**Kick-off: six-axis spray-painting robot arm**

Regional bus and rail operators want to take their painters out of solvent booths. They buy jointly by tender, 300 arms a year. Bids are compared on stated ratings, and the workshops' own fitters look after the machines. It is a mid-priced product: price counts, but so does a long life.

**Work**
- It carries a 10 kg spray gun, whose centre of mass lies 100 mm in front of the mounting face, on its axis.
- Rated reach is 2,035 mm, from the base's vertical axis to the wrist centre.
- It turns at least 150° each way about the base.
- It makes level passes at 1.5 m/s anywhere from 1 m outward.
- Repeatability is ±0.2 mm.
- If power fails it stays where it is. After a three-week shutdown it restarts without being referenced again.

**Place**
- The booth holds solvent vapour and overspray: IEC 60079 and IP54 apply.
- The arm's own cables may not hang outside, where paint builds up.
- Existing floor plates have four M16 anchors on a 344 mm square. The foot, with its cable entries, must fit a plinth of 550 × 450 mm.
- The arm weighs no more than 240 kg and is craned in whole.

**Connections**
- Guns fit ISO 9409-1-31.5-4-M5. Their paint hoses are the line builder's.
- The control cabinet, outside the booth, is a separate job. It feeds the motors 220 V, 5,250 W in all, through two cables of 14 to 21 mm, and can supply clean air at 2 bar.

**Upkeep**
- Fitters change the grease of the three large joints, and the cables that flex at the elbow, with hand tools.

Processes and suppliers are open. Please come back with a layout, the loads on each axis and an honest list of what falls short.

# The design

## What the gun asks of each joint

The worst pose is the arm stretched level. I estimate 29 kg for the upper arm, 21 for the forearm and 6 for the wrist; their centres are estimates too.

- J2 holds about 9.81 × (29 × 0.5 + 21 × 1.18 + 6 × 1.82 + 10 × 2.0) ≈ 690 N·m.
- J3 holds about 9.81 × (21 × 0.3 + 6 × 0.94 + 10 × 1.12) ≈ 230 N·m.
- J5 carries the gun at 81 + 100 = 181 mm: 98 N × 0.181 = 18 N·m.
- J4 carries it at √(181² + 95²) = 204 mm: 20 N·m, or about 22 with the head's own weight.
- J1 sees no gravity. Stretched inertia is about 140 kg·m², so full speed in 0.3 s takes about 1,200 N·m.

## Reach, and where the wrist motors go

J2 stands 230 mm forward of J1 and 440 up. The upper arm is 877 long. The forearm's axis runs 155 above J3 and 915 along it, which leaves J3 clear for its drive and cables.

| Choice | Taken | Rejected, and why |
|---|---|---|
| Wrist motors | In the elbow, driving three concentric shafts | At the wrist: 3.45 kg at 0.93 m adds 31 N·m to J3's 230, against 270 rated. Live cables would also cross the wrist. |
| Wrist form | Offset, J6 95 mm beside J4 | In-line fork: its arms limit J5's swing. |
| J1 motor | Beside the axis, through gears | On the axis: it blocks the way for the cables. |
| J2 reducer | Size 80N, 784 N·m | Size 42N: 412 N·m is under the 690 needed. |
| Vapour protection | One purged interior | A flameproof case for each motor adds bulk where the elbow is tightest. |

## Torque needed and torque given

| Axis | Need, N·m | Rated / peak, N·m | Drive |
|---|---|---|---|
| J1 | 1,200 to accelerate | 670 / 2,000 | 2 kW, 86:24 gears, hollow cycloidal 36.75:1 |
| J2 | 690 | 784 / 1,960 | 2 kW, cycloidal 171:1 |
| J3 | 230 | 270 / 810 | 750 W, cycloidal 141:1 |
| J4 | 22 | 25 / 56 | 200 W, belt 40:60, strain wave 50:1 |
| J5 | 18 | 25 / 56 | 200 W, belt 40:60, mitre gears, strain wave 50:1 |
| J6 | friction and inertia | 7.8 / 23 | 100 W, belt 22:20, two mitre pairs, strain wave 80:1 |

The motors add up to 5,250 W. J1 at 150°/s turns its motor at 25 × 131.7 = 3,290 rpm, under its 5,000 limit.

J1 to J4 run on the bearings inside their reducers; J5 and J6 have crossed roller bearings of their own. J2 has no second bearing, which leaves its near side free for cables.

## Bolting an aluminium arm to J2

Twelve M10 screws of class 12.9, at 45 kN each on a 110 mm circle, hold 12 × 45 × 0.15 × 55 = 4,450 N·m by friction. That is over twice the peak.

Their bare heads would press the casting at 45,000 / 106 ≈ 420 MPa. A 5 mm steel ring under them brings the average to about 84 MPa.

The arm is eight-sided, 154 mm wide at J2 and 126 at J3, with 8 mm walls. J2's peak over a section modulus of roughly 100 cm³ gives about 20 MPa in the plain section, so stiffness and casting set the walls; fatigue at the window edges has still to be worked out.

## Long shafts that mustn't whirl

An 8 mm J6 shaft held only at its ends, 0.9 m apart, would whirl near 1,200 rpm. It must run at 6,200. Four bearings about 301 mm apart raise that to about 10,000. The J5 tube, 20 × 14, runs in three bearings inside the J4 tube. I estimate the three shafts together at 8,000 rpm or more, still to be tested.

J5's mitre gears come before its reducer, so their play reaches the head divided by 50.

## Letting the wrist fold past the forearm

The nose is 50 mm in diameter, so its side passes 95 − 25 = 70 mm from J4. Square lower corners on the forearm's collar would reach 82 mm. Chamfers of 22 cut that to 68.6, which leaves 1.4 mm.

## Keeping vapour out and cables in

Air at 2 bar goes by five tubes to the far ends of the motor rooms and the forearm, and returns to a vent in the base. The interior holds about 40 l. A flow of 150 l/min for 5 minutes changes it about 19 times before the motor, brake and encoder circuits go live. Only the purge switches' intrinsically safe circuits and the encoders' battery circuit stay live; the latter's cells give at most 3.9 V, and resistors on the battery board, which aren't in the model yet, are to limit it to 40 mA.

The harness makes a loop in the base, a metre of free length for J1's twist. It rises through a 52 mm bore, crosses J2 on its axis and J3 in a slack bow. The length over J3 is a short harness with its own connector.

## Materials and processes at 300 a year

This volume pays for sand-casting patterns but not for die-casting tools. Castings need draft, and machined seats wherever something locates or seals.

| Pieces | Material | Process |
|---|---|---|
| Base | cast iron | sand cast, machined |
| Turret | ductile iron | sand cast, machined |
| Upper arm, forearm, wrist head, cast covers | A356 | sand cast, machined |
| Collar, wrist housing, lid, hatch | 6061-T6 | milled |
| Neck, bearing retainer, end cap, J4 hub | 6061-T6 | turned |
| Nose, spindle, quill, wave hub, tool flange | C45 | turned |
| J5 tube, J6 and cross shafts | hardened shaft steel | ground stock, turned ends |
| Centre gear, pinion | 16MnCr5 | hobbed, case hardened |
| Front, floor and connector plates | DC01 | laser cut; the front one rolled |
| Arm and elbow plates | 5052 | laser cut |
| Plate gaskets | foam | die cut |
| Stop pins | 42CrMo4 | turned |

Motors with brakes and multi-turn encoders, reducers, mitre gears, pulleys, belts, bearings, seals and connectors are bought.

## When an axis overruns

J1 to J3 have steel pins that bend. A 22 mm pin yields fully at 22³/6 × 750 / 41 ≈ 32 kN. J1's energy at full speed, ½ × 140 × 2.62² ≈ 480 J, then bends it 15 mm. A motor still pushing at its peak, 2,000 / 0.137 ≈ 15 kN, nearly doubles that; whether the pin then holds and spares the castings must be worked out before release. The wrist has no stops, since no cable passes through it.

## Building it and looking after it

1. The J1 reducer goes under the turret, the turret onto the base, then J2's drive and the upper arm.
2. The trunk cable is laid before the cable cover closes. J3's drive and the forearm follow.
3. The wrist drive is built on the bench as a cartridge, belts included, and slides in from behind.
4. Collar, wrist, head, nose and covers finish the arm.

J1 to J3 have separate grease inlets and outlets; J2's and J3's are under their motor covers. The elbow harness comes out with the duct, rear cover and far plate off, and the wrist drive stays in.

## Verdict against the brief

| Target | Verdict |
|---|---|
| 10 kg gun | Met on static torque; J4 is at about 22 of 25 N·m |
| Reach 2,035 mm | Met: 230 + 877 + √(915² + 155²) = 2,035; an upper arm of 875 would miss it by 2 mm |
| 150° each way | Met: 170° |
| 1.5 m/s from 1 m out | Met for sweeps about J1: 2.6 m/s at 1 m. Missed for straight passes in or out near full reach: at 1.8 m J3 would need about 193°/s and has 170. Question to the buyer: will slower passes do there, or must the arm be longer? Other straight passes to be tested |
| ±0.2 mm | To be tested; no encoders at the joint outputs |
| Holds on power failure | A brake on every motor; holding and sag to be tested |
| Three weeks off | Met: 0.3 mA × 504 h = 0.15 Ah, from two lithium AA cells, about 2.4 Ah each, on a board in the base |
| IEC 60079, IP54 | To be tested and certified |
| No cables outside | Met: all run inside, from the base's glands to the motors |
| Anchors and plinth | Met: 344 square; about 485 × 400 mm with glands, on 550 × 450 |
| 240 kg | Met: 210 kg, estimated |
| Craned in whole | Three eyes under a spreader, at most 110 kg each by estimate against 230 rated; to be tested |
| Gun face | Met: four M5 on a 31.5 mm circle, 20 mm recess, 5 mm pin hole |
| Cabinet supply | Met for the motors: 220 V, 5,250 W, two glands for 14 to 21 mm, air at 2 bar; the purge switches need a third, thin cable. Question to the buyer, to be answered before release: can the cabinet take it? |
| Grease and elbow cables by hand tools | Met by layout; times to be tested |
| 300 a year, mid price | Not costed |
| Long life | Not shown: hours for reducers, bearings and belts to be worked out from a painting cycle |

Weak spots that stay open:
- J2, J3 and J4 have little static torque to spare; the estimated masses must be confirmed by weighing.
- A gun on the flange can strike the forearm when J5 folds back, so its software limits must suit the gun, whose outline the buyer has yet to give.
- J4 also moves J5 slightly, and both move J6; the controller must correct this.
- Changing J1's bent stop pin means lifting the turret.

design.py (build123d, millimetres) builds the pieces and their assembly, and ends with product, the parts list, where each made piece names the folder of its shop programs. Its other words: bodies: what moves as one, the first standing still; joins: how the copies of a body hold; joints: a tree, each at 0 in the pose drawn; couples: gears, screws, belts and cables; cables: drawn only; order: each copy with the way it comes from, and how far; show: about six seconds of the product at work; stands: false if it is held, hung or bolted down; mounted: what a wall, door or bench holds; yearly: how many are made in a year; spec: the ratings, loads, sizes and flows of such a product; drives: what moves each axis; tools: tool points with their payload. Part 1 of 6:

FILE: design.py
"""Six-axis spray-painting arm with an offset wrist: 10 kg payload, 2035 mm reach."""

import math
from functools import cache
from typing import NamedTuple

from build123d import *


# ---------------------------------------------------------------- axes
J2_X, J2_Z = 230, 440
ARM_L = 877  # J2 to J3
FORE_RISE, FORE_L = 155, 915  # J3 to the forearm's axis, and along it to J5
WRIST_OFFSET, FLANGE_X = 95, 81  # J4 to J6 along J5, and J5 to the tool face
WRIST_ROLL, WRIST_BEND = 134, -6

FLOOR = Location()
SHOULDER = Pos(J2_X, 0, J2_Z)
ELBOW = SHOULDER * Pos(0, 0, ARM_L)
FORE = ELBOW * Pos(0, 0, FORE_RISE)
ROLLED = FORE * Rot(WRIST_ROLL, 0, 0)
WRIST = ROLLED * Pos(FORE_L, 0, 0)  # z is J5
HEAD = WRIST * Rot(0, 0, WRIST_BEND)
NOSE = HEAD * Pos(0, 0, WRIST_OFFSET)  # x is J6
TO_X, TO_REAR, TO_FAR, TO_NEAR, TO_DOWN = Rot(0, 90, 0), Rot(0, -90, 0), Rot(-90, 0, 0), Rot(90, 0, 0), Rot(180, 0, 0)
UP, DOWN, FAR, NEAR, FRONT, REAR = (0, 0, 1), (0, 0, -1), (0, 1, 0), (0, -1, 0), (1, 0, 0), (-1, 0, 0)

# ---------------------------------------------------------------- sketches and holes
PITCH = {3: 0.5, 4: 0.7, 5: 0.8, 6: 1, 8: 1.25, 10: 1.5, 12: 1.75}
TAP_DRILL = {3: 2.5, 4: 3.3, 5: 4.2, 6: 5, 8: 6.8, 10: 8.5, 12: 10.2}
CLEARANCE = {3: 3.4, 4: 4.5, 5: 5.5, 6: 6.6, 8: 9, 10: 11, 12: 13.5}
HEAD_D = {3: 5.5, 4: 7, 5: 8.5, 6: 10, 8: 13, 10: 16, 12: 18}  # ISO 4762
SINK_D = {3: 6, 4: 7.5, 5: 9.5, 6: 11, 8: 14, 10: 18, 12: 20}
DRILL_POINT, JIG_POINT, PLUG_PITCH, GLAND_PITCH = 140, 118, 1, 1.5
SLIP, PILOT_SLIP = 0.04, 0.02  # a pilot is this much under its H7 bore; the latter is the middle of h7 on the main reducers and their motors
RING_LEAD = (0.75, 1.3)  # width and depth of the 30 degree lead-in that an O-ring enters over
WEAR_T, WEAR_PRESS = 0.5, 0.08  # wall and interference of the hardened sleeves that lip seals run on
ZERO_HOLE, SMALL_ZERO_HOLE = (5, 5), (3, 3)  # each axis has a reamed hole on both sides of its gap; a two-pin gauge drops into them at the mastering position
DOWEL_PLAY, DOWEL_FLOAT = 0.03, 0.5  # a dowel that only clocks a piece stands in a slot: its play across, and its room each way along
BOND = 0.03  # play of a bearing ring that is set in retaining compound
GASKET_T, GASKET_W, REBATE = 4, 5, 2.7  # closed-cell foam in a milled rebate: squeezed by a third when its plate lands on its milled seat
REBATE_W = GASKET_W + 0.3
SPOT = 2  # depth of a spot face on a casting
CUT = Mode.SUBTRACT


def polar(r, angle, centre=(0, 0)):
    return centre[0] + r * math.cos(math.radians(angle)), centre[1] + r * math.sin(math.radians(angle))


def circle_of(pcd, count, start=0, centre=(0, 0)):
    return [polar(pcd / 2, start + 360 * k / count, centre) for k in range(count)]


def corners_of(a, b, centre=(0, 0), r=0):
    """The corners of a rectangle that reaches a and b to each side, with a radius if one is given."""
    return [(centre[0] + i * a, centre[1] + j * b, r)[:3 if r else 2] for i, j in ((-1, -1), (1, -1), (1, 1), (-1, 1))]


def spot(axis, h, u, v):
    return Vector({"x": (h, u, v), "y": (u, h, v), "z": (u, v, h)}[axis])


def on(axis, h, spots):
    return [spot(axis, h, *s[:2]) for s in spots]


def rounded(corners, inset=0):
    """An outline of corners (u, v) or (u, v, radius), moved inward by inset: (start, middle, end) of each corner's arc."""
    points = [Vector(*c[:2]) for c in corners]
    sense = math.copysign(1, sum(a.cross(b).Z for a, b in zip(points, points[1:] + points[:1])))
    arcs = []
    for k, corner in enumerate(corners):
        a, b = (points[k] - points[k - 1]).normalized(), (points[(k + 1) % len(points)] - points[k]).normalized()
        m, n = Vector(-a.Y, a.X) * sense, Vector(-b.Y, b.X) * sense
        tip, turn = points[k] + (m + n) * (inset / (1 + m.dot(n))), math.atan2(a.cross(b).Z, a.dot(b))
        r = max(corner[2] - inset * math.copysign(1, turn * sense), 1) if len(corner) > 2 else 0
        leg = r * abs(math.tan(turn / 2))
        arcs.append((tip - a * leg, tip + (b - a).normalized() * r * (1 / math.cos(turn / 2) - 1) if r else None, tip + b * leg))
    return arcs


def outline(axis, h, corners, inset=0):
    arcs, edges = [[p and spot(axis, h, p.X, p.Y) for p in arc] for arc in rounded(corners, inset)], []
    for arc, after in zip(arcs, arcs[1:] + arcs[:1]):
        if arc[1]:
            edges.append(Edge.make_three_point_arc(*arc))
        if (after[0] - arc[2]).length > 1e-6:
            edges.append(Edge.make_line(arc[2], after[0]))
    return Face(Wire(edges))


def sections(axis, corners, levels, wall=0):
    """One outline at each (height, inset): lofted, they give a prism its draft and chamfers."""
    return [outline(axis, h, corners, inset + wall) for h, inset in levels]


def chamfered(profile):
    """A turned profile of (diameter, height) or (diameter, height, chamfer), as plain (radius, height) points."""
    points, out = [Vector(p[0] / 2, p[1]) for p in profile], []
    for k, p in enumerate(profile):
        ends = [points[k] + (points[j % len(points)] - points[k]).normalized() * p[2] for j in (k - 1, k + 1)] if len(p) > 2 else [points[k]]
        out += [(e.X, e.Y) for e in ends]
    return out


def half(profile, place=FLOOR):
    """A turned profile as a face to revolve, with its axis: the z of place."""
    face = Face(Wire.make_polygon([(r, 0, h) for r, h in chamfered(profile)]))
    return dict(profiles=face.moved(place), axis=Axis.Z.located(place))


def rod(d, start, end, bore=0):
    return [(bore, start), (d, start), (d, end), (bore, end)]


def along_x(x, turn=0, at=(0, 0)):
    return Pos(x, *at) * Rot(turn, 0, 0) * Plane.YZ.location


def along_y(x=0, z=0):
    return Pos(x, 0, z) * TO_FAR


def xyz(vector):
    return [round(v, 3) for v in vector]


def slot(a, b, width):
    """Corners of a slot with round ends about a and b."""
    way = Vector(b[0] - a[0], b[1] - a[1]).normalized() * (width / 2)
    return [(end[0] + i * way.X - j * way.Y, end[1] + i * way.Y + j * way.X, width / 2) for end, i, j in ((a, -1, -1), (b, 1, -1), (b, 1, 1), (a, -1, 1))]


def dowel_slot(at, toward, d):
    """The slot of a clocking dowel, which points toward the pilot or dowel that locates the piece."""
    middle, way = Vector(at), (Vector(toward) - Vector(at)).normalized() * DOWEL_FLOAT
    return slot(tuple(middle - way), tuple(middle + way), d + DOWEL_PLAY)


class Holes(NamedTuple):
    """Like holes, from points on a face whose normal is out. kind: through, drilled (blind), tapped (blind), tapped through, reamed (blind), reamed to the end or reamed through."""

    points: list
    out: Vector
    d: float
    depth: float
    kind: str = "through"
    sink: tuple = ()  # counterbore or spot face: diameter, and how far above the points it starts
    fine: float = 0  # pitch, if it isn't the coarse one

    @property
    def pitch(self):
        return self.fine or PITCH[self.d]

    @property
    def drilled(self):
        """Depth of the drill's full diameter."""
        return self.depth + (2.5 * PITCH[self.d] if self.kind == "tapped" else {"reamed": 1, "reamed to the end": 0.1}.get(self.kind, 0))

    def profile(self):
        bore = TAP_DRILL[self.d] if self.kind == "tapped" else self.d - 0.2 if self.drilled > self.depth else self.d
        top = [(0, self.sink[1]), (self.sink[0], self.sink[1]), (self.sink[0], 0)] if self.sink else [(0, 0)]
        point = bore / 2 / math.tan(math.radians((JIG_POINT if self.kind == "reamed to the end" else DRILL_POINT) / 2))
        foot = [(bore, -self.depth), (bore, -self.drilled), (0, -self.drilled - point)] if bore != self.d else [(0, -self.depth - point * (self.kind == "drilled"))]
        return top + [(self.d, 0), (self.d, -self.depth)] + foot

    def places(self):
        return [Plane(p, z_dir=self.out).location for p in self.points]

    def threads(self):
        return [{"male": False, "d": self.d, "pitch": self.pitch, "from": xyz(p), "to": xyz(p - self.out * self.depth)} for p in self.points]


class Bolts(NamedTuple):
    """Screws of one joint: where their heads bear in a frame, which way the heads look, and the thickness that they clamp."""

    frame: Location
    points: list
    out: tuple
    d: int
    length: float
    grip: float
    head: str = "ISO4762"

    def seen_from(self, place, down=0):
        move = place.inverse() * self.frame
        return [(move * Pos(p - Vector(self.out) * down)).position for p in self.points], (move * Pos(self.out)).position - move.position

    def clear(self, place, sink=0):
        return Holes(*self.seen_from(place), CLEARANCE[self.d], self.grip, "through", (SINK_D[self.d], sink) if sink else ())

    def tapped(self, place, through=0, sink=()):
        depth = through or math.ceil(self.length - self.grip + 1.5 * PITCH[self.d])
        return Holes(*self.seen_from(place, self.grip), self.d, depth, "tapped through" if through else "tapped", sink, {"plug": PLUG_PITCH, "gland": GLAND_PITCH}.get(self.head, 0))

    @property
    def size(self):
        return self.head, self.d, self.length

    def places(self):
        return [self.frame * Plane(p, z_dir=self.out).location for p in self.points]


class Bore(NamedTuple):
    """A stepped bore along -z of place: it starts at mouth; each step is (diameter, height of its floor)."""

    place: Location
    mouth: float
    steps: list
    lead: float = 0.5  # chamfer at the mouth
    sealed: float = 0  # diameter of the step that an O-ring enters

    def profile(self):
        points, top = [(0, self.mouth)], self.mouth
        for d, floor in self.steps:
            wide, deep = RING_LEAD if d == self.sealed else (self.lead, self.lead) if top == self.mouth else (0, 0)
            points += [(d + 2 * wide, top)] * bool(wide) + [(d, top - deep), (d, floor)]
            top = floor
        return points + [(0, top)]


def zero_hole(place, r, angle, h, size=ZERO_HOLE):
    """A mastering hole in a rim of radius r about the z of place."""
    mouth = Plane(place * Rot(0, 0, angle) * Pos(r, 0, h))
    return Holes([mouth.origin], mouth.x_dir, *size, "reamed to the end")


def cutters(*features):
    """The solids that holes and bores take away."""
    solids = []
    for feature in features:
        face = half(feature.profile())["profiles"]
        solid = Solid.revolve(face, 360, Axis.Z)
        solids += [solid.moved(place) for place in ([feature.place] if isinstance(feature, Bore) else feature.places())]
    return solids


def turned(profile, *holes):
    with BuildPart() as piece:
        revolve(**half(profile))
        if holes:
            add(cutters(*holes), mode=CUT)
    return piece.part


def plate(corners, thickness, *features, windows=()):
    with BuildPart() as piece:
        extrude(outline("z", 0, corners), thickness, dir=UP)
        for window in windows:
            extrude(outline("z", 0, window), thickness, dir=UP, mode=CUT)
        add(cutters(*features), mode=CUT)
    return piece.part


def gasket(window):
    with BuildPart() as piece:
        extrude(outline("z", 0, window, -GASKET_W), GASKET_T, dir=UP)
        extrude(outline("z", 0, window), GASKET_T, dir=UP, mode=CUT)
    return piece.part


def rebate(place, window):
    """A gasket's room round a window in the face z = 0 of place."""
    return dict(to_extrude=outline("z", -REBATE, window, -REBATE_W).moved(place), amount=REBATE + 1, dir=Plane(place).z_dir)


def ring_seat(bearing):
    return bearing[1] + BOND


def journal(bearing):
    return bearing[0] - BOND


class Key(NamedTuple):
    """A parallel key to DIN 6885, which lies along z on the +x side of its shaft."""

    width: float
    height: float
    sunk: float
    length: float

    def slot(self, z):
        return corners_of(self.width / 2, self.length / 2, (0, z), self.width / 2)

    def top(self, shaft):
        return shaft / 2 - self.sunk + self.height

    def hub_way(self, shaft):
        reach = self.top(shaft) + 0.2
        return corners_of(reach / 2, self.width / 2, (reach / 2, 0))


class Servo(NamedTuple):
    """AC servo motor with brake and absolute encoder; the flange's face is z = 0, the shaft points up, the sockets look along +x."""

    frame: float
    length: float
    pilot: float
    pilot_h: float
    pcd: float
    hole: float
    flange: float
    shaft: float
    shaft_l: float
    key: Key
    end_thread: int
    socket: float  # height and width of the sockets
    corner: float

    def outlet(self, encoder):
        """Where the motor's or the encoder's lead leaves its socket, toward the flange."""
        return Vector((self.frame + self.socket) / 2, self.socket * (-0.5 if encoder else 0.5), -self.length * (0.84 if encoder else 0.56))


SERVO_130 = Servo(130, 165, 110, 6, 145, 9, 12, 22, 55, Key(6, 6, 3.5, 36), 8, 14, 23)  # the build-in type, with flying leads from low outlets in place of sockets
SERVO_80 = Servo(80, 134, 70, 3, 90, 6.6, 8, 19, 35, Key(6, 6, 3.5, 22), 6, 12, 8)
SERVO_60 = Servo(60, 97, 50, 3, 70, 5.5, 7.5, 14, 30, Key(5, 5, 3, 18), 0, 10, 5)
SERVO_40 = Servo(40, 95, 30, 2.5, 46, 4.5, 5.5, 8, 18, None, 0, 8, 4)


def motor_bolts(servo, place, d, length):
    return Bolts(place, on("z", -servo.flange, circle_of(servo.pcd, 4, 45)), DOWN, d, length, servo.flange)


class Cycloidal(NamedTuple):
    """Two-stage cycloidal reducer; the output face is z = 0, the motor's side is up."""

    flange: float
    flange_z: tuple
    body: float
    length: float
    pcd: float
    screw: int
    output: float
    output_pcd: float
    output_screw: int
    sun: float
    ratio: float

    def dowel_hole(self, place, out, depth):
        return Holes([(place * Pos(self.output_pcd / 2, 0)).position], Vector(out), OUTPUT_DOWEL[0], depth, "reamed")

    def slot_hole(self, place, out):
        """The drilled hole from which the link's slot for that dowel is milled."""
        return self.dowel_hole(place, out, OUTPUT_SLOT_DEPTH)._replace(d=OUTPUT_DOWEL[0] - 0.2, kind="drilled")


OUTPUT_DOWEL, OUTPUT_DOWEL_REACH = (8, 20), 7  # it stands between two screws of a reducer's output, and clocks the link on it by a radial slot
OUTPUT_SLOT_DEPTH = OUTPUT_DOWEL_REACH + 0.5
RV_80N = Cycloidal(189, (24, 44), 160, 72, 174, 8, 132, 110, 10, 34, 171)  # the largest that the shoulder's housing takes
RV_42N = Cycloidal(159, (22, 40), 132, 62, 145, 6, 110, 88, 8, 30, 141)


class StopPin(NamedTuple):
    """A tough steel pin that stands on z = 0, with a polyurethane buffer on its tip. The buffer takes a touch at teaching speed; a crash bends the pin, and both are then changed."""

    d: float
    depth: float
    reach: float  # from its seat to the buffer
    boss: float
    neck: float = 0  # diameter of the length that bends, if it is thinner than the root
    sink: tuple = ()  # the counterbore in which it bends

    def profile(self):
        d, end = self.d + STOP_PRESS, self.reach + BUFFER_L
        shank = [(d, 0), (self.neck + 1.5, 2.5), (self.neck, 5), (self.neck, self.reach)] if self.neck else [(d, self.reach, 1), (STOP_TIP_D + 1, self.reach)]
        return [(0, -self.depth), (d, -self.depth, 1), *shank, (STOP_TIP_D, self.reach + 0.5), (STOP_TIP_D, end, 1), (0, end)]

    def seat(self, point, out):
        return Holes([point], Vector(out), self.d, self.depth, "reamed to the end", self.sink)


STOP_TIP_D, STOP_PRESS, BUFFER_D, BUFFER_L = 14, 0.04, 22, 18
MAIN_STOP = StopPin(22, 36, 32, 44)
ELBOW_STOP = StopPin(22, 36, 37, 40, 15, (28, 34))  # its neck yields at 10 to 13 kN: J3's 90 J bend it 8 mm


def make_stop_pin():
    return turned(MAIN_STOP.profile())


def make_elbow_stop_pin():
    return turned(ELBOW_STOP.profile())


# ---------------------------------------------------------------- base
BASE_R, BASE_W, BASE_WALL = 212, 200, 10
BASE_FACET = ((-240, 112), (-15, BASE_W))  # from the rear face to the side flat
BASE_PLAN = [(BASE_FACET[0][0], -BASE_FACET[0][1], 12), (BASE_FACET[1][0], -BASE_W, 40), (BASE_R + 20, -BASE_W), (BASE_R + 20, BASE_W), (*BASE_FACET[1], 40), (*BASE_FACET[0], 12)]
BASE_UNDER, BASE_BREAK, BASE_H, BASE_DRAFT = 8, 198, 220, 4
BASE_LEVELS = [(BASE_UNDER, 0), (BASE_BREAK, BASE_DRAFT), (BASE_H, 22)]
BASE_ROOM_LEVELS = [(22, BASE_WALL), (190, BASE_WALL + BASE_DRAFT)]
BASE_LEAN = math.degrees(math.atan(BASE_DRAFT / (BASE_BREAK - BASE_UNDER)))
FOOT_X, FOOT_IN, FOOT_H, FOOT_GAP, FOOT_CHAMFER, FOOT_BLEND = (-215, 200), 135, 22, 48, 14, 8
FOOT_PLAN = [(FOOT_X[0], FOOT_IN, FOOT_BLEND), (FOOT_X[0], BASE_W - FOOT_CHAMFER, FOOT_BLEND), (FOOT_X[0] + FOOT_CHAMFER, BASE_W, FOOT_BLEND),
             (FOOT_X[1] - FOOT_CHAMFER, BASE_W, FOOT_BLEND), (FOOT_X[1], BASE_W - FOOT_CHAMFER, FOOT_BLEND), (FOOT_X[1], FOOT_IN, FOOT_BLEND)]
FOOT_LEVELS = [(0, 0.3), (BASE_UNDER, 0), (FOOT_H, (FOOT_H - BASE_UNDER) * BASE_DRAFT / (BASE_BREAK - BASE_UNDER))]
ANCHOR_SQUARE = 344  # four M16 anchors
J1_ZERO_ANGLE, J2_ZERO_ANGLE, J3_ZERO_ANGLE = 55, -145, 157.5
WELL_D, DECK_Z, DECK_UNDER = 300, 154, 134  # the J1 reducer stands on a sunken deck
J1_SEAT, J1_CARRIER_D, CABLE_TUBE_D, CABLE_TUBE_BORE, CABLE_TUBE_FLANGE, CABLE_TUBE_Z = 150, 176, 60, 52, 86, 146
STOP_R, STOP_LUG_R = 137, (106, 156)  # J1's buffer runs in the well and meets one tooth from both sides
STOP_LUG = [(20, 189), (60, 168)]  # width and top of that tooth, and of the buttress under the buffer's way
WELL_SEAL = (304, 314, 7)  # a face seal in the well's mouth wipes the turret's underside
WELL_SEAL_BORE = Bore(FLOOR, BASE_H, [(WELL_SEAL[1], BASE_H - 5)])
DRAIN_FALL, DRAIN_RIB = 8, corners_of(12, 25, (0, 175))  # what passes the seal runs out through the far wall
DRAIN = Holes([Vector(0, BASE_W - 1, DECK_Z - 4)], Vector(0, *polar(1, -DRAIN_FALL)), 8, 62)
FRONT_R, FRONT_T, FRONT_ANGLE, FRONT_Z = 202, 2, 35, (22, 182)  # seat, thickness, half angle and ends of the curved plate
SIDE_PLATE, SIDE_PLATE_T, SIDE_WINDOW, PLATE_Z = (108, 83), 4, corners_of(88, 62, r=14), 108  # half sizes
REAR_PLATE, REAR_PLATE_T, REAR_WINDOW, REAR_PLATE_Z = (96, 76), 5, corners_of(78, 58, r=14), 96
PLATE_R, SEAT_PLAY, SEAT_R = 8, 1.5, 11  # each of these plates lies in a seat that is milled into the wall
FLOOR_PLATE_D, FLOOR_PLATE_T, FLOOR_PLATE_Z, FLOOR_OPENING_D = 370, 2, 14, 320  # shuts the base from below
FLOOR_PLATE_PLACE = Pos(0, 0, FLOOR_PLATE_Z) * TO_DOWN
FLOOR_BOLTS = Bolts(FLOOR_PLATE_PLACE, on("z", FLOOR_PLATE_T, circle_of(352, 12, 15)), UP, 5, 10, FLOOR_PLATE_T, "ISO7380")
FLOOR_BORE = Bore(TO_DOWN, 0, [(FLOOR_PLATE_D + 2, -FLOOR_PLATE_Z), (FLOOR_OPENING_D + 2 * GASKET_W + 1, -FLOOR_PLATE_Z - REBATE)], 0)


def base_face(a, b, z):
    """A plate's seat in the middle of the leaning wall from a to b: z points out and y up."""
    way = Vector(b[0] - a[0], b[1] - a[1]).normalized()
    foot = Plane(((a[0] + b[0]) / 2, (a[1] + b[1]) / 2, BASE_UNDER), x_dir=way, z_dir=(way.Y, -way.X, 0)).location
    return foot * Rot(-BASE_LEAN, 0, 0) * Pos(0, z - BASE_UNDER, -SPOT)


SIDE_PLACES = [base_face(BASE_PLAN[0], BASE_PLAN[1], PLATE_Z), base_face(BASE_PLAN[4], BASE_PLAN[5], PLATE_Z)]
REAR_PLACE = base_face(BASE_PLAN[5], BASE_PLAN[0], REAR_PLATE_Z)
BASE_SEATS = [(place, corners_of(a + SEAT_PLAY, b + SEAT_PLAY, r=SEAT_R), window)
              for place, (a, b), window in (*((p, SIDE_PLATE, SIDE_WINDOW) for p in SIDE_PLACES), (REAR_PLACE, REAR_PLATE, REAR_WINDOW))]
SIDE_BOLTS = [Bolts(place, on("z", SIDE_PLATE_T, corners_of(SIDE_PLATE[0] - 8, SIDE_PLATE[1] - 8)), UP, 5, 12, SIDE_PLATE_T, "ISO7380") for place in SIDE_PLACES]
REAR_BOLTS = Bolts(REAR_PLACE, on("z", REAR_PLATE_T, corners_of(REAR_PLATE[0] - 9, REAR_PLATE[1] - 9)), UP, 5, 12, REAR_PLATE_T, "ISO7380")
FRONT_SCREW_ANGLE, FRONT_SCREW_Z = 31.5, (FRONT_Z[0] + 10, FRONT_Z[1] - 10)
FRONT_BOLTS = [Bolts(Rot(0, 0, side * FRONT_SCREW_ANGLE), [Vector(FRONT_R + FRONT_T, 0, z) for z in FRONT_SCREW_Z], FRONT, 5, 10, FRONT_T, "ISO7380") for side in (-1, 1)]
J1_CARRIER_BOLTS = Bolts(FLOOR, on("z", DECK_UNDER + SPOT, circle_of(144, 9)), DOWN, 12, 35, J1_SEAT - DECK_UNDER - SPOT)
CABLE_TUBE_BOLTS = Bolts(FLOOR, on("z", J1_SEAT + 1, circle_of(74, 4, 45)), UP, 4, 10, J1_SEAT + 1 - CABLE_TUBE_Z)
BASE_CLIP = Pos(-75, 62, 108) * TO_DOWN * Rot(0, 0, 180)
BASE_CLIP_D, ARM_CLIP_D, CLIP_T, CLIP_REACH = 32, 22, 2, 9
BASE_CLIP_BOLT = Bolts(BASE_CLIP, [Vector(BASE_CLIP_D / 2 + CLIP_REACH, 0, CLIP_T)], UP, 5, 10, CLIP_T)
EARTH, LUG_T = Pos(-92, -22, DECK_UNDER - 4) * TO_DOWN, 0.8  # the earth screw's bare boss
EARTH_BOLT = Bolts(EARTH, [Vector(0, 0, LUG_T)], UP, 5, 10, LUG_T)
BOARD, BOARD_T, BOARD_HOLES, STANDOFF_L = (38, 26), 1.6, corners_of(34, 22), 10  # the battery board hangs under the deck
BOARD_PLACE = Rot(0, 0, 150) * Pos(0, 116, DECK_UNDER + SPOT - STANDOFF_L) * TO_DOWN
STANDOFFS = Bolts(BOARD_PLACE, on("z", -STANDOFF_L, BOARD_HOLES), UP, 3, 6, 0, "standoff")
BOARD_BOLTS = Bolts(BOARD_PLACE, on("z", BOARD_T, BOARD_HOLES), UP, 3, 6, BOARD_T)
J1_SEAT_BORE = Bore(FLOOR, DECK_Z, [(J1_CARRIER_D, J1_SEAT), (CABLE_TUBE_FLANGE + 0.1, CABLE_TUBE_Z), (CABLE_TUBE_D, DECK_UNDER)], sealed=CABLE_TUBE_D)
ANCHOR_HOLES = Holes(on("z", FOOT_H - SPOT, corners_of(ANCHOR_SQUARE / 2, ANCHOR_SQUARE / 2)), Vector(UP), 18, FOOT_H - SPOT, "through", (32, SPOT))
BASE_HOLES = [ANCHOR_HOLES, J1_CARRIER_BOLTS.clear(FLOOR, SPOT), CABLE_TUBE_BOLTS.tapped(FLOOR), BASE_CLIP_BOLT.tapped(FLOOR), STANDOFFS.tapped(FLOOR, sink=(8, SPOT)),
              EARTH_BOLT.tapped(FLOOR, sink=(18, SPOT)), FLOOR_BOLTS.tapped(FLOOR, FOOT_H - FLOOR_PLATE_Z)]
BASE_WALL_HOLES = [bolts.tapped(FLOOR, BASE_WALL + 4) for bolts in (*SIDE_BOLTS, REAR_BOLTS, *FRONT_BOLTS)] + [DRAIN, zero_hole(FLOOR, BASE_R - BASE_DRAFT + 0.5, J1_ZERO_ANGLE, BASE_BREAK - 6)]


def base_shell(levels, wall=0):
    """Flats and facets behind, round in front."""
    with BuildPart() as shell:
        loft(sections("z", BASE_PLAN, levels, wall), ruled=True)
        edge = [(2 * (BASE_R - inset - wall), z) for z, inset in levels]
        revolve(**half(edge + [(4 * BASE_R, levels[-1][0]), (4 * BASE_R, levels[0][0])], Rot(0, 0, -90)), revolution_arc=180, mode=CUT)
    return shell.part


@cache
def base_skin():
    with BuildPart() as skin:
        add(base_shell(BASE_LEVELS))
        for side in (-1, 1):
            loft(sections("z", [(x, side * y, r) for x, y, r in FOOT_PLAN], FOOT_LEVELS), ruled=True)
        loft(sections("z", corners_of(FOOT_GAP, BASE_R), [(0, 0), (BASE_UNDER, 0.5)]), ruled=True, mode=CUT)
        revolve(**half([(0, DECK_Z), (WELL_D - 8, DECK_Z), (WELL_D, DECK_Z + 4), (WELL_D + 4, BASE_H), (0, BASE_H)]), mode=CUT)
        for width, top in STOP_LUG:
            plan = [(-r, side * (width / 2 + 1)) for r, side in zip((*STOP_LUG_R, *STOP_LUG_R[::-1]), (1, 1, -1, -1))]
            loft(sections("z", plan, [(DECK_Z - 2, 0), (top, 1.2)]), ruled=True)
    return skin.part


@cache
def base_room():
    """With an opening below, a window behind each plate and the curved plate's recess."""
    with BuildPart() as room:
        add(base_shell(BASE_ROOM_LEVELS))
        revolve(**half([(0, DECK_UNDER), (WELL_D + 10, DECK_UNDER), (WELL_D + 22, DECK_UNDER + 6), (WELL_D + 24, BASE_H), (0, BASE_H)]), mode=CUT)
        revolve(**half([(0, 0), (24, 0), (28, -30), (0, -30)], BASE_CLIP * Pos(BASE_CLIP_BOLT.points[0].X - 3, 0)), mode=CUT)
        revolve(**half([(0, SPOT), (15, SPOT), (16, -10), (0, -10)], EARTH), mode=CUT)
        extrude(outline("z", DECK_UNDER + 6, DRAIN_RIB), BASE_H - DECK_UNDER, dir=UP, mode=CUT)
        revolve(**half(rod(FLOOR_OPENING_D, -1, FOOT_H + 1)))
        for place, _, window in BASE_SEATS:
            extrude(outline("z", SPOT + 1, window).moved(place), BASE_WALL + 4, dir=-Plane(place).z_dir)
        revolve(**half(rod(2 * BASE_R + 2, *FRONT_Z, 2 * FRONT_R), Rot(0, 0, -FRONT_ANGLE)), revolution_arc=2 * FRONT_ANGLE)
        revolve(**half(rod(2 * FRONT_R + 4, FRONT_Z[0] + 20, FRONT_Z[1] - 20, 2 * FRONT_R - 30), Rot(0, 0, 8 - FRONT_ANGLE)), revolution_arc=2 * FRONT_ANGLE - 16)
        for side in (-1, 1):  # the wall is thickened behind the recess
            revolve(**half(rod(2 * FRONT_R, FRONT_Z[0] - 8, FRONT_Z[1] + 10, 2 * FRONT_R - 20), Rot(0, 0, side * (FRONT_ANGLE - 2) - 6)), revolution_arc=12, mode=CUT)
        for z in (FRONT_Z[0] - 8, FRONT_Z[1] - 20):
            revolve(**half(rod(2 * FRONT_R, z, z + 28, 2 * FRONT_R - 20), Rot(0, 0, -FRONT_ANGLE)), revolution_arc=2 * FRONT_ANGLE, mode=CUT)
    return room.part


def make_base():
    with BuildPart() as base:
        add(base_skin())
        add(base_room(), mode=CUT)
        for place, seat, window in BASE_SEATS:
            extrude(outline("z", 0, seat).moved(place), SPOT + 1, dir=Plane(place).z_dir, mode=CUT)
            extrude(**rebate(place, window), mode=CUT)
        add(cutters(J1_SEAT_BORE, FLOOR_BORE, WELL_SEAL_BORE), mode=CUT)
        add(cutters(*BASE_HOLES, *BASE_WALL_HOLES), mode=CUT)
    return base.part


# ---------------------------------------------------------------- turret
DRUM_D, DRUM_Z, DRUM_TOP, DRUM_WALL = (312, 308), 222, 376, 8
CAP_Z, TURRET_FLOOR = DRUM_TOP + 2, 268  # the caps' seats
BOX_PLAN = [(-173, -20), (-40, -20), (18, 38), (16, 130), (-29, 174), (-125, 174), (-171, 130)]  # its raw walls keep 3.5 from the J1 motor's corners
TURRET_BOX_PLAN = BOX_PLAN + [(-173.6, 0)]
NEAR_SEAT_Y, NEAR_OPENING = -22, [(-40, -124, 20), (50, -124, 20), (80, -90, 20), (80, -46, 14), (-40, -46, 14)]
HOUSING_D, HOUSING_Y, SCOOP_D = (214, 202), (42, 195), 270  # round the J2 drive; room for the arm's hub
BRACKET = [(26, 350), (26, 470), (42, 486), (J2_X, 486), (J2_X, 350)]
BRACKET_LEVELS = [(HOUSING_Y[0] + 0.5, 0), (150, 2), (160, 12)]
BRACKET_ROOM = [(36, 360, 10), (160, 360, 6), (133, 400, 30), (126, J2_Z, 60), (130, 474, 6), (36, 474, 14)]
STRUT = [(120, 237), (170, 237), (300, 347), (J2_X, 400), (120, 400)]
STRUT_LEVELS = [(HOUSING_Y[0] + 1, 0), (78, 0.8)]
STRUT_POCKET = [(156, 246, 4), (244, 320, 4), (196, 326, 8), (156, 300, 8)]
TAG, TAG_Y, TAG_HOLES = corners_of(52, 14, (152, 308), 4), (-100, -88), corners_of(29, 6, (168, 308))  # lug for a hose bracket
J1_MOTOR_ANGLE, GEAR_MODULE, CENTRE_TEETH, PINION_TEETH = 135, 2, 86, 24
J1_MOTOR_R, J1_MOTOR_Z = GEAR_MODULE * (CENTRE_TEETH + PINION_TEETH) / 2, 298
J1_MOTOR = Rot(0, 0, J1_MOTOR_ANGLE) * Pos(J1_MOTOR_R, 0, J1_MOTOR_Z) * Rot(0, 180, 0)
J1_CASE_D, J1_FLANGE_D, J1_FLANGE_T, J1_CASE_PCD, GEAR_ROOF, J1_SEAL = 199, 250, 20, 233, 254, (CABLE_TUBE_D, 80, 8)
J2_OUTPUT_Y, J2_MOTOR_Y = 24, 113
J2_DRIVE = SHOULDER * Pos(0, J2_OUTPUT_Y, 0) * TO_FAR
J2_MOTOR = SHOULDER * Pos(0, J2_MOTOR_Y, 0) * TO_NEAR * Rot(0, 0, 180)
J1_CASE_BOLTS = Bolts(Rot(0, 0, J1_MOTOR_ANGLE), on("z", DRUM_Z - J1_FLANGE_T, circle_of(J1_CASE_PCD, 16, 11.25)[1:-1]), DOWN, 10, 40, J1_FLANGE_T)
J1_MOTOR_BOLTS, J2_MOTOR_BOLTS = motor_bolts(SERVO_130, J1_MOTOR, 8, 25), motor_bolts(SERVO_130, J2_MOTOR, 8, 25)
J2_CASE_BOLTS = Bolts(J2_DRIVE, on("z", RV_80N.flange_z[0], circle_of(RV_80N.pcd, 16, 11.25)), DOWN, 8, 35, RV_80N.flange_z[1] - RV_80N.flange_z[0])
GROOVE_SEAT = 11  # a cover's flange under its screws
NEAR_CAP_SPOTS = [polar(146, a) for a in (-162, -127, -105, -85)] + [(66, -32)]
TALL_CAP_SPOTS = [(-137, -12), (-165, 26), (-143, 147), (-12, 146), (10, 42)]
NEAR_CAP_BOLTS = Bolts(FLOOR, on("z", CAP_Z + GROOVE_SEAT, NEAR_CAP_SPOTS), UP, 6, 20, GROOVE_SEAT)
TALL_CAP_BOLTS = Bolts(FLOOR, on("z", CAP_Z + GROOVE_SEAT, TALL_CAP_SPOTS + [(-48, -12)]), UP, 6, 20, GROOVE_SEAT)
SHOULDER_CAP_SPOTS = circle_of(187, 8, 22.5)
SHOULDER_CAP_BOLTS = Bolts(SHOULDER, on("y", HOUSING_Y[1] + GROOVE_SEAT, SHOULDER_CAP_SPOTS), FAR, 6, 20, GROOVE_SEAT)
J2_STOP_SPOT = polar(119, 199, (J2_X, J2_Z))
J1_STOP, J2_STOP = MAIN_STOP.seat(Vector(STOP_R, 0, DRUM_Z), DOWN), MAIN_STOP.seat(spot("y", HOUSING_Y[0], *J2_STOP_SPOT), NEAR)
COVER_DOWEL, COVER_DOWEL_DEPTH, COVER_DOWELS = (6, 20), 8, [(-104, -32), (-4, -32)]  # they centre the cable cover's spigot on J2
TURRET_CLIP = Pos(0, -62, 306)  # it grips all that comes up through J1
TURRET_CLIP_BOLT = Bolts(TURRET_CLIP, [Vector(BASE_CLIP_D / 2 + CLIP_REACH, 0, CLIP_T)], UP, 5, 10, CLIP_T)
COUPLER, COUPLER_H, COUPLER_FOOT, COUPLER_PLACE = (22, 26), 30, (18, 4), Pos(62, -24, TURRET_FLOOR)  # the J1 and J2 motors' leads plug in here
COUPLER_BOLTS = Bolts(COUPLER_PLACE, on("z", COUPLER_FOOT[1], [(side * 11, -COUPLER[1] - 11) for side in (-1, 1)]), UP, 4, 10, COUPLER_FOOT[1])
# The robot hangs from a spreader by three eyes round its centre of mass, 110 kg at the most on each, all anchored in the turret's iron
EYE_SPOT, EYE_BOSS_D, EYE_SEAT = (69, -111), 36, (32, 3)
EYE_POST = Bolts(FLOOR, [Vector(*EYE_SPOT, CAP_Z)], UP, 12, 18, 0, "stud")
FAR_EYES = Bolts(FLOOR, [Vector(J2_X, 84, 556), Vector(-173, 174, 370)], UP, 12, 20.5, 0, "eye")  # each ring turns 6 or more clear of walls and caps
EYE_LUG_W, EYE_LUG_H, EYE_LUG_L = 38, 36, 40
PLUG_L = 8
J1_PLUG = Bolts(FLOOR, on("z", TURRET_FLOOR, [(-28, -60), (22, -85)]), UP, 10, PLUG_L, 0, "plug")  # vents for the first fill of grease
J1_PORTS, PORT_L, PORT_BOSS_D = Bolts(FLOOR, on("z", 243, [(44, 158), (-78, 174)]), FAR, 10, PLUG_L, 0, "plug"), 78, 22  # J1's grease is changed from outside
J2_PLUG = Bolts(SHOULDER, [Vector(0, J2_MOTOR_Y, side * 74) for side in (1, -1)], FAR, 10, PLUG_L, 0, "plug")  # J2's under the shoulder cap
J1_BORE = Bore(TO_DOWN, -DRUM_Z, [(J1_CASE_D, -DRUM_Z - 9)], 0, J1_CASE_D)
J1_SEAL_BORE = Bore(TO_DOWN, -GEAR_ROOF, [(J1_SEAL[1], -GEAR_ROOF - J1_SEAL[2]), (CABLE_TUBE_D + 4, -TURRET_FLOOR)])
J1_MOTOR_BORE = Bore(J1_MOTOR * TO_DOWN, 0, [(SERVO_130.pilot, -SERVO_130.pilot_h - 1)], 0, SERVO_130.pilot)
BORE_RELIEF = 7  # a reducer's seat runs out into a cast recess this deep
J2_WEB_Y = J2_OUTPUT_Y + RV_80N.length + 3
J2_BORE = Bore(TO_NEAR * Pos(J2_X, J2_Z), -HOUSING_Y[0], [(RV_80N.flange + 1, -J2_OUTPUT_Y - RV_80N.flange_z[1]), (RV_80N.body, BORE_RELIEF - J2_WEB_Y)], 1, RV_80N.body)
J2_MOTOR_BORE = Bore(J2_BORE.place, -J2_WEB_Y, [(SERVO_130.pilot, -J2_MOTOR_Y)], 0)
J2_MOTOR_LEAD = Bore(J2_MOTOR * TO_DOWN, 0, [(SERVO_130.pilot, -3)], 0, SERVO_130.pilot)
J2_MOTOR_ROOM_D, PINION_ROOM_D, J1_BOSS, J1_MOTOR_SEAT_D = 172, 60, 66, 168  # the J1 motor's seat is faced past its corners
TURRET_HOLES = [J1_CASE_BOLTS.tapped(FLOOR), J1_STOP, J1_MOTOR_BOLTS.tapped(FLOOR), NEAR_CAP_BOLTS.tapped(FLOOR), TALL_CAP_BOLTS.tapped(FLOOR),
                TURRET_CLIP_BOLT.tapped(FLOOR), J1_PLUG.tapped(FLOOR, TURRET_FLOOR - GEAR_ROOF), J2_CASE_BOLTS.tapped(FLOOR), J2_STOP,
                J2_MOTOR_BOLTS.tapped(FLOOR, J2_MOTOR_Y - J2_WEB_Y), J2_PLUG.tapped(FLOOR, J2_MOTOR_Y - J2_WEB_Y), SHOULDER_CAP_BOLTS.tapped(FLOOR), Holes(on("y", TAG_Y[0], TAG_HOLES), Vector(NEAR), 4, TAG_Y[1] - TAG_Y[0])]
FAR_EYE_HOLES = [FAR_EYES._replace(points=[p]).tapped(FLOOR, sink=EYE_SEAT) for p in FAR_EYES.points]
PORT_HOLES = [Holes(J1_PORTS.points, Vector(FAR), J1_PORTS.d - PLUG_PITCH, PORT_L), J1_PORTS.tapped(FLOOR, PLUG_L + 4)]
TURRET_JIG_HOLES = [EYE_POST.tapped(FLOOR), COUPLER_BOLTS.tapped(FLOOR), Holes(on("z", CAP_Z, COVER_DOWELS), Vector(UP), COVER_DOWEL[0], COVER_DOWEL_DEPTH, "reamed to the end"),
                    zero_hole(FLOOR, DRUM_D[0] / 2, J1_ZERO_ANGLE, DRUM_Z + 10), zero_hole(along_y(J2_X, J2_Z), HOUSING_D[0] / 2, J2_ZERO_ANGLE, HOUSING_Y[0] + 8)]
SCOOP = half(rod(SCOOP_D, -170, HOUSING_Y[0]), along_y(J2_X, J2_Z))


def near_seat(top):
    with BuildPart() as seat:
        revolve(**half(rod(DRUM_D[1] - 1, DRUM_TOP - 1, top)))
        split(bisect_by=Plane.XZ.offset(-NEAR_SEAT_Y))
        revolve(**SCOOP, mode=CUT)
    return seat.part


@cache
def turret_skin():
    with BuildPart() as skin:
        revolve(**half([(0, DRUM_Z), (DRUM_D[0], DRUM_Z), (DRUM_D[1], DRUM_TOP), (0, DRUM_TOP)]))
        extrude(outline("z", DRUM_Z, TURRET_BOX_PLAN), CAP_Z - DRUM_Z, dir=UP)
        add(near_seat(CAP_Z))
        loft(sections("y", BRACKET, BRACKET_LEVELS), ruled=True)
        loft(sections("y", STRUT, STRUT_LEVELS), ruled=True)
        revolve(**SCOOP, mode=CUT)
        revolve(**half([(0, HOUSING_Y[0]), (HOUSING_D[0], HOUSING_Y[0]), (HOUSING_D[1], HOUSING_Y[1]), (0, HOUSING_Y[1])], along_y(J2_X, J2_Z)))
        revolve(**half(rod(MAIN_STOP.boss, HOUSING_Y[0], HOUSING_Y[0] + 10), along_y(*J2_STOP_SPOT)))
        high, rear = (p + Vector(0, 0, EYE_SEAT[1]) for p in FAR_EYES.points)
        loft(sections("y", corners_of(EYE_LUG_W / 2, EYE_LUG_H / 2, (high.X, high.Z - EYE_LUG_H / 2)), [(HOUSING_Y[0] + 0.5, 0), (high.Y + EYE_LUG_W / 2, 1.2)]), ruled=True)
        extrude(outline("z", rear.Z, slot((rear.X, rear.Y), polar(-EYE_LUG_L, J1_MOTOR_ANGLE, (rear.X, rear.Y)), EYE_LUG_W)), EYE_LUG_H, dir=DOWN)
        port = J1_PORTS.points[0]
        revolve(**half([(0, port.Y - 16), (PORT_BOSS_D + 1, port.Y - 16), (PORT_BOSS_D, port.Y), (0, port.Y)], along_y(port.X, port.Z)))
        loft(sections("y", STRUT_POCKET, [(HOUSING_Y[0], 0), (66, 1)]), ruled=True, mode=CUT)
        loft(sections("y", TAG, [(TAG_Y[0], 0.4), (TAG_Y[1], 0)]), ruled=True)
    return skin.part


def turret_relief():
    """The underside is hollow outside the reducer's flange, but for the track of the well's seal."""
    with BuildPart() as relief:
        extrude(outline("z", DRUM_Z - 4, BOX_PLAN, DRUM_WALL + 1), TURRET_FLOOR - DRUM_Z - 6, dir=UP)
        revolve(**half(rod(2 * DRUM_D[0], DRUM_Z - 5, TURRET_FLOOR, DRUM_D[0] + 4), Rot(0, 0, J1_MOTOR_ANGLE - 10)), revolution_arc=36, mode=Mode.INTERSECT)
        revolve(**half(rod(DRUM_D[1] - 2 * DRUM_WALL, DRUM_Z - 4, TURRET_FLOOR - 10, J1_FLANGE_D + 4)))
        revolve(**half(rod(PINION_ROOM_D + 16, DRUM_Z - 5, TURRET_FLOOR), Pos(J1_MOTOR.position.X, J1_MOTOR.position.Y)), mode=CUT)
        ribs = [corners_of(20, MAIN_STOP.boss / 2, (STOP_R, 0)), *(corners_of(PORT_BOSS_D / 2 - 2, PORT_L / 2, (p.X, p.Y - PORT_L / 2 - 8)) for p in J1_PORTS.points)]
        for rib in ribs:
            extrude(outline("z", DRUM_Z - 5, rib), 50, dir=UP, mode=CUT)
    return relief.part


@cache
def turret_room():
    """The drum's inside, the J2 motor's well and the cable way between them."""
    with BuildPart() as room:
        revolve(**half([(0, TURRET_FLOOR), (DRUM_D[1] - 2 * DRUM_WALL, TURRET_FLOOR, 6), (DRUM_D[1] - 2 * DRUM_WALL, DRUM_TOP - 12, 6), (0, DRUM_TOP - 12)]))
        revolve(**half(rod(SCOOP_D + 2 * DRUM_WALL, -170, 170), along_y(J2_X, J2_Z)), mode=CUT)
        extrude(outline("z", TURRET_FLOOR, BOX_PLAN, DRUM_WALL), CAP_Z + 4 - TURRET_FLOOR, dir=UP)
        extrude(outline("z", CAP_Z + 4, NEAR_OPENING), 26, dir=DOWN)
        extrude(outline("y", 54, BRACKET_ROOM), 94, dir=FAR)
        extrude(outline("y", 120, corners_of(45, 24, (112, J2_Z), 8)), 27, dir=FAR)
        revolve(**half([(0, J2_MOTOR_Y), (J2_MOTOR_ROOM_D, J2_MOTOR_Y), (J2_MOTOR_ROOM_D, HOUSING_Y[1] + 4), (0, HOUSING_Y[1] + 4)], along_y(J2_X, J2_Z)))
        extrude(outline("z", 0, corners_of(J1_BOSS, J1_BOSS, r=16)).moved(J1_MOTOR), J1_MOTOR_Z - TURRET_FLOOR + 1, dir=DOWN, mode=CUT)  # the J1 motor's boss
        for x, y in NEAR_CAP_SPOTS + [(p.X, p.Y) for p in TALL_CAP_BOLTS.points]:
            revolve(**half([(0, CAP_Z - 24), (12, CAP_Z - 24), (19, CAP_Z - 18), (19, CAP_Z + 5), (0, CAP_Z + 5)], Pos(x, y)), mode=CUT)
        revolve(**half(rod(MAIN_STOP.boss, HOUSING_Y[0], HOUSING_Y[0] + MAIN_STOP.depth + 10), along_y(*J2_STOP_SPOT)), mode=CUT)
        revolve(**half(rod(EYE_BOSS_D, CAP_Z - 31, CAP_Z + 5), Pos(*EYE_SPOT)), mode=CUT)
        revolve(**half(rod(22, -40, 0), TURRET_CLIP * Pos(TURRET_CLIP_BOLT.points[0].X - 2, 0)), mode=CUT)
        revolve(**half(rod(PINION_ROOM_D, 0, J1_MOTOR_Z - DRUM_Z - 9), J1_MOTOR))
        revolve(**half(rod(J1_CASE_D - 9, DRUM_Z - 4, GEAR_ROOF)))
        add(turret_relief())
        revolve(**half(rod(RV_80N.body + 4, J2_WEB_Y - BORE_RELIEF, J2_WEB_Y), along_y(J2_X, J2_Z)))
    return room.part


def make_turret():
    with BuildPart() as turret:
        add(turret_skin())
        add(turret_room(), mode=CUT)
        add(cutters(J1_BORE, J1_SEAL_BORE, J1_MOTOR_BORE, J2_BORE, J2_MOTOR_BORE, PORT_HOLES[0]), mode=CUT)
        add(cutters(J2_MOTOR_LEAD, PORT_HOLES[1], *TURRET_HOLES, *FAR_EYE_HOLES, *TURRET_JIG_HOLES), mode=CUT)
    return turret.part


# ---------------------------------------------------------------- covers of the turret
COVER_WALL, GROOVE_D, GROOVE_BOSS_D = 5, 14, 24
NEAR_CAP_TOP, NEAR_CAP_CHAMFER = 442, 15
DISC_D, DISC_FACE_D, DISC_Y, DISC_BREAK = 214, 180, (-152, -94), -137  # the round cover on J2
DUCT = [(0, CAP_Z + 2), (170, CAP_Z + 2), (170, 474), (132, 474), (123, NEAR_CAP_TOP - 1, 18), (0, NEAR_CAP_TOP - 1)]  # its top blends into the round cover
DISH_D, DISH_DEPTH, SECTOR_ANGLE, SECTOR_D, SECTOR_RISE = (144, 92), 6, 48, 112, 3
CHEVRON = [(15, 0), (-38, 60), (-56, 45), (-14, 0), (-56, -45), (-38, -60)]
ARM_RELIEF = [(14, 446), (94, 412), (100, 398), (113, 372), (240, 372), (240, 446)]  # the arm leans back into this
RIM_SILL, RIM_SILL_H = corners_of(8, 8, (110, DISC_Y[1] - 10)), 4  # it fills the rim's front corner, so that the liquid gasket lies on the turret's seat all round
J2_SEAL, J2_SPIGOT_END = (140, 160, 13), -76  # the cover's spigot, in a wear sleeve, runs in a lip seal in the arm's hub
J2_SPIGOT_D = J2_SEAL[0] - 2 * WEAR_T
EYE_Z, EYE_POST_D, EYE_WASHER, EYE_TURN = NEAR_CAP_TOP + 1, 18, (10.5, 25, 4), -35  # the near eye stands on a steel post that passes through the cover
EYE_POST_L = EYE_Z + 1 - CAP_Z

EYE_BOLT = Bolts(FLOOR, [Vector(*EYE_SPOT, CAP_Z + EYE_POST_L + EYE_WASHER[2])], UP, 10, 17, EYE_WASHER[2], "eye")
EYE_POST_RELIEF = (9.4, 3)  # where its thread runs out
EYE_POST_PROFILE = [(0, -EYE_POST.length), (EYE_POST.d, -EYE_POST.length, 1.2), (EYE_POST.d, -EYE_POST_RELIEF[1]), (EYE_POST_RELIEF[0], -EYE_POST_RELIEF[1]), (EYE_POST_RELIEF[0], 0), (EYE_POST.d, 0), (EYE_POST_D, 0),
                    (EYE_POST_D, EYE_POST_L, 0.3), (0, EYE_POST_L)]
EYE_POST_HOLE = EYE_BOLT.tapped(EYE_POST.places()[0])
CABLE_COVER_HOLES = [NEAR_CAP_BOLTS.clear(FLOOR), Holes([Vector(*EYE_SPOT, EYE_Z)], Vector(UP), EYE_POST_D + 1, 10),
                     Holes(on("z", CAP_Z + GROOVE_SEAT, COVER_DOWELS[1:]), Vector(UP), COVER_DOWEL[0], GROOVE_SEAT, "reamed through")]
COVER_DOWEL_SLOT = dowel_slot(*COVER_DOWELS, COVER_DOWEL[0])  # the dowel nearer to J2 locates the cover, the other clocks it
NEAR_CAP_GROOVES = [(s, polar(165, math.degrees(math.atan2(s[1], s[0])))) for s in NEAR_CAP_SPOTS[:-1]] + [(s, (s[0], NEAR_SEAT_Y + 4)) for s in (NEAR_CAP_SPOTS[-1], *COVER_DOWELS)]


def make_eye_post():
    return turned(EYE_POST_PROFILE, EYE_POST_HOLE)


def spigot(d, end, face, wall):
    """A cover's profile from the axis to its face, over a wear sleeve's seat that is milled down to 1 from that face; with a wall, the way through it."""
    out = math.copysign(1, end - face)
    return [(0, end + out), (d - 2 * wall, end + out), (d - 2 * wall, face - out * wall)] if wall else [(0, end), (d, end, 1), (d, face + out), (d + 5, face + out), (d + 5, face)]


def near_cap(wall):
    """The low cap, its duct and the round cover on J2; with a wall, the room in them."""
    top, d = NEAR_CAP_TOP - wall, DRUM_D[1] - 2 * wall
    with BuildPart() as cap:
        revolve(**half([(0, CAP_Z - wall), (d, CAP_Z - wall), (d, top - NEAR_CAP_CHAMFER), (d - 2 * NEAR_CAP_CHAMFER - 8, top + 4), (0, top + 4)]))
        extrude(outline("x", -170, [(NEAR_SEAT_Y - wall, 360), (NEAR_SEAT_Y - wall, top + 1), (-160, top - 1.6), (-160, 360)]), 340, dir=FRONT, mode=Mode.INTERSECT)
        extrude(outline("y", DISC_Y[1] - wall, ARM_RELIEF, -wall), 80, dir=FAR, mode=CUT)
        loft(sections("y", DUCT, [(DISC_Y[1] - wall, 0), (DISC_BREAK, 0.9), (DISC_Y[0] + wall, 15 - wall)], wall), ruled=True)
        face = DISC_Y[0] + (wall and wall + DISH_DEPTH)
        rim = [(DISC_D - 2 * wall, DISC_Y[1] - wall), (DISC_D - 2 - 2 * wall, DISC_BREAK + wall / 2), (DISC_FACE_D + 2 * wall, face)]
        revolve(**half(spigot(J2_SPIGOT_D, J2_SPIGOT_END, DISC_Y[1], wall) + rim + [(0, face)], along_y(J2_X, J2_Z)))
    return cap.part


@cache
def cable_cover_skin():
    face, centre = DISC_Y[0], along_y(J2_X, J2_Z)
    with BuildPart() as skin:
        add(near_cap(0))
        revolve(**half([(0, face), (DISH_D[0], face), (DISH_D[1], face + DISH_DEPTH), (0, face + DISH_DEPTH)], centre), mode=CUT)
        loft(sections("y", [(J2_X + x, J2_Z + z) for x, z in CHEVRON], [(face + DISH_DEPTH + 1, -1), (face - 1, 1.5)]), ruled=True)
        sector = [(SECTOR_D - 14, face + DISH_DEPTH + 1), (SECTOR_D + 6, face - SECTOR_RISE), (DISC_FACE_D + 2, face - SECTOR_RISE), (DISC_D + 3, DISC_BREAK - 1), (DISC_D + 4, DISC_BREAK + 20), (DISC_FACE_D, DISC_BREAK + 20)]
        revolve(**half(sector, centre * Rot(0, 0, -SECTOR_ANGLE)), revolution_arc=2 * SECTOR_ANGLE)
        revolve(**half([(0, NEAR_CAP_TOP - 4), (32, NEAR_CAP_TOP - 4), (28, EYE_Z), (0, EYE_Z)], Pos(*EYE_SPOT)))
    return skin.part


@cache
def cable_cover_room():
    with BuildPart() as room:
        add(near_cap(COVER_WALL))
        extrude(outline("z", CAP_Z + RIM_SILL_H, RIM_SILL), 20, dir=DOWN, mode=CUT)
        for a, b in NEAR_CAP_GROOVES:
            extrude(outline("z", CAP_Z - 10, slot(a, b, GROOVE_BOSS_D)), 90, dir=UP, mode=CUT)
    return room.part


def make_cable_cover():
    with BuildPart() as cover:
        add(cable_cover_skin())
        add(cable_cover_room(), mode=CUT)
        for a, b in NEAR_CAP_GROOVES:
            extrude(outline("z", CAP_Z + GROOVE_SEAT, slot(a, b, GROOVE_D)), 70, dir=UP, mode=CUT)
        add(cutters(*CABLE_COVER_HOLES), mode=CUT)
        extrude(outline("z", CAP_Z, COVER_DOWEL_SLOT), GROOVE_SEAT, dir=UP, mode=CUT)
    return cover.part


TALL_CAP_LEVELS = [(CAP_Z, 0), (466, 1.6), (487, 22)]
TALL_CAP_WAYS = [(0, -1), (-1, 0), (-1, 1), (1, 1), (1, 0), (0, -1)]
TALL_CAP_BEVEL = [(-12, 444), (79, 493), (79, 520), (-12, 520)]  # outward from J1: the arm clears it until well past its back stop
TEST_PORT = Bolts(FLOOR, [Vector(-70, 54, TALL_CAP_LEVELS[-1][0])], UP, 20, 6, 0, "gland")  # the plug in the roof comes out for a gauge when the purge is tested
TALL_CAP_GROOVES = [((p.X, p.Y), (p.X + 20 * u, p.Y + 20 * v)) for p, (u, v) in zip(TALL_CAP_BOLTS.points, TALL_CAP_WAYS)]
MOTOR_CAP_HOLES = [TALL_CAP_BOLTS.clear(FLOOR, SPOT), TEST_PORT.tapped(FLOOR, COVER_WALL)]


def groove(axis, a, b, width, seat, top):
    """Sections of a cast screw groove, which widens from its seat."""
    return sections(axis, slot(a, b, width), [(seat, 0), (top, -0.022 * abs(top - seat))])


def tall_cap_bevel(wall):
    return dict(to_extrude=outline("y", 0, TALL_CAP_BEVEL, -wall).moved(Rot(0, 0, J1_MOTOR_ANGLE)), amount=DRUM_D[1] / 2, both=True)


@cache
def motor_cap_skin():
    with BuildPart() as skin:
        loft(sections("z", BOX_PLAN, TALL_CAP_LEVELS), ruled=True)
        extrude(**tall_cap_bevel(0), mode=CUT)
        for a, b in TALL_CAP_GROOVES:
            loft(groove("z", a, b, GROOVE_D - 1, CAP_Z + GROOVE_SEAT + SPOT, 490), ruled=True, mode=CUT)
    return skin.part


@cache
def motor_cap_room():
    with BuildPart() as room:
        loft(sections("z", BOX_PLAN, [(CAP_Z - 4, 0), (464, 1.6), (482, 19)], COVER_WALL), ruled=True)
        extrude(**tall_cap_bevel(COVER_WALL), mode=CUT)
        for a, b in TALL_CAP_GROOVES:
            extrude(outline("z", CAP_Z - 10, slot(a, b, GROOVE_BOSS_D + 1)), 130, dir=UP, mode=CUT)
    return room.part


def make_motor_cap():
    with BuildPart() as cap:
        add(motor_cap_skin())
        add(motor_cap_room(), mode=CUT)
        add(cutters(*MOTOR_CAP_HOLES), mode=CUT)
    return cap.part


SHOULDER_CAP = [(0, HOUSING_Y[1]), (HOUSING_D[1], HOUSING_Y[1]), (198, 272), (172, 288), (0, 288)]
SHOULDER_CAP_GROOVES = [(s, (1.2 * s[0], 1.2 * s[1])) for s in SHOULDER_CAP_SPOTS]
SHOULDER_CAP_HOLES = [SHOULDER_CAP_BOLTS.clear(SHOULDER, SPOT)]


@cache
def shoulder_cap_skin():
    with BuildPart() as skin:
        revolve(**half(SHOULDER_CAP, TO_FAR))
        for a, b in SHOULDER_CAP_GROOVES:
            loft(groove("y", a, b, GROOVE_D, HOUSING_Y[1] + GROOVE_SEAT + SPOT, 290), ruled=True, mode=CUT)
    return skin.part


@cache
def shoulder_cap_room():
    with BuildPart() as room:
        revolve(**half([(0, HOUSING_Y[1] - 4), (HOUSING_D[1] - 10, HOUSING_Y[1] - 4), (188, 270), (168, 283), (0, 283)], TO_FAR))
        for a, b in SHOULDER_CAP_GROOVES:
            extrude(outline("y", HOUSING_Y[1] - 10, slot(a, b, GROOVE_BOSS_D + 2)), 110, dir=FAR, mode=CUT)
    return room.part


def make_shoulder_cap():
    with BuildPart() as cap:
        add(shoulder_cap_skin())
        add(shoulder_cap_room(), mode=CUT)
        add(cutters(*SHOULDER_CAP_HOLES), mode=CUT)
    return cap.part


# ---------------------------------------------------------------- upper arm; its origin is on J2
ARM_W, ARM_NEAR, ARM_FAR, ARM_MID, ARM_CHAMFER, ARM_WALL = (77, 63), -78, 37, -20, 22, 8  # half widths at J2 and J3
ARM_SIDE, ARM_BLEND = [(-ARM_W[0], 0), (ARM_W[0], 0), (ARM_W[1], ARM_L), (-ARM_W[1], ARM_L)], 8
ARM_LEVELS = [(ARM_NEAR, ARM_CHAMFER + 0.7), (ARM_NEAR + ARM_CHAMFER, 0.7), (ARM_MID, 0), (ARM_FAR - ARM_CHAMFER, 0.7), (ARM_FAR, ARM_CHAMFER + 0.7)]
HUB_D, HUB_NEAR, HUB_ROOM_D, HUB_MOUTH_D, HUB_WALL_Y = 212, -90, 192, 150, 6
ARM_GATE_D, ARM_GATE_Z = 23, -HUB_D / 2 - 0.3  # the pad that is left of the casting's gate, under the hub
LUG_D, LUG_ANGLES = 262, (-10, 62)  # J2's stop lug, from just below level at the front to well short of the top
STRIKER_Y, FRONT_STRIKER_ANGLES, BACK_LUG_ANGLES = 10, (-14.5, -6), (112, 133)  # these meet the buffer alone, so that the pin can bend, and reach 11 past its centre: 80 MPa of shear
HEAD_D3, HEAD_NEAR, HEAD_FAR = 170, -80, ARM_FAR + 0.5
KEYHOLE_W, KEYHOLE_END = 51, -176  # the J3 cover's tail
KEYHOLE_TAIL = [(-KEYHOLE_W, 0), (-KEYHOLE_W, KEYHOLE_END + 10, 12), (0, KEYHOLE_END - 2, 100), (KEYHOLE_W, KEYHOLE_END + 10, 12), (KEYHOLE_W, 0)]
J3_OUTPUT_Y, J3_MOTOR_Y, J3_MOTOR_ROOM_D = 43, -40, 124
J3_DRIVE = ELBOW * Pos(0, J3_OUTPUT_Y, 0) * TO_NEAR
J3_MOTOR = ELBOW * Pos(0, J3_MOTOR_Y, 0) * TO_FAR * Rot(0, 0, 90)
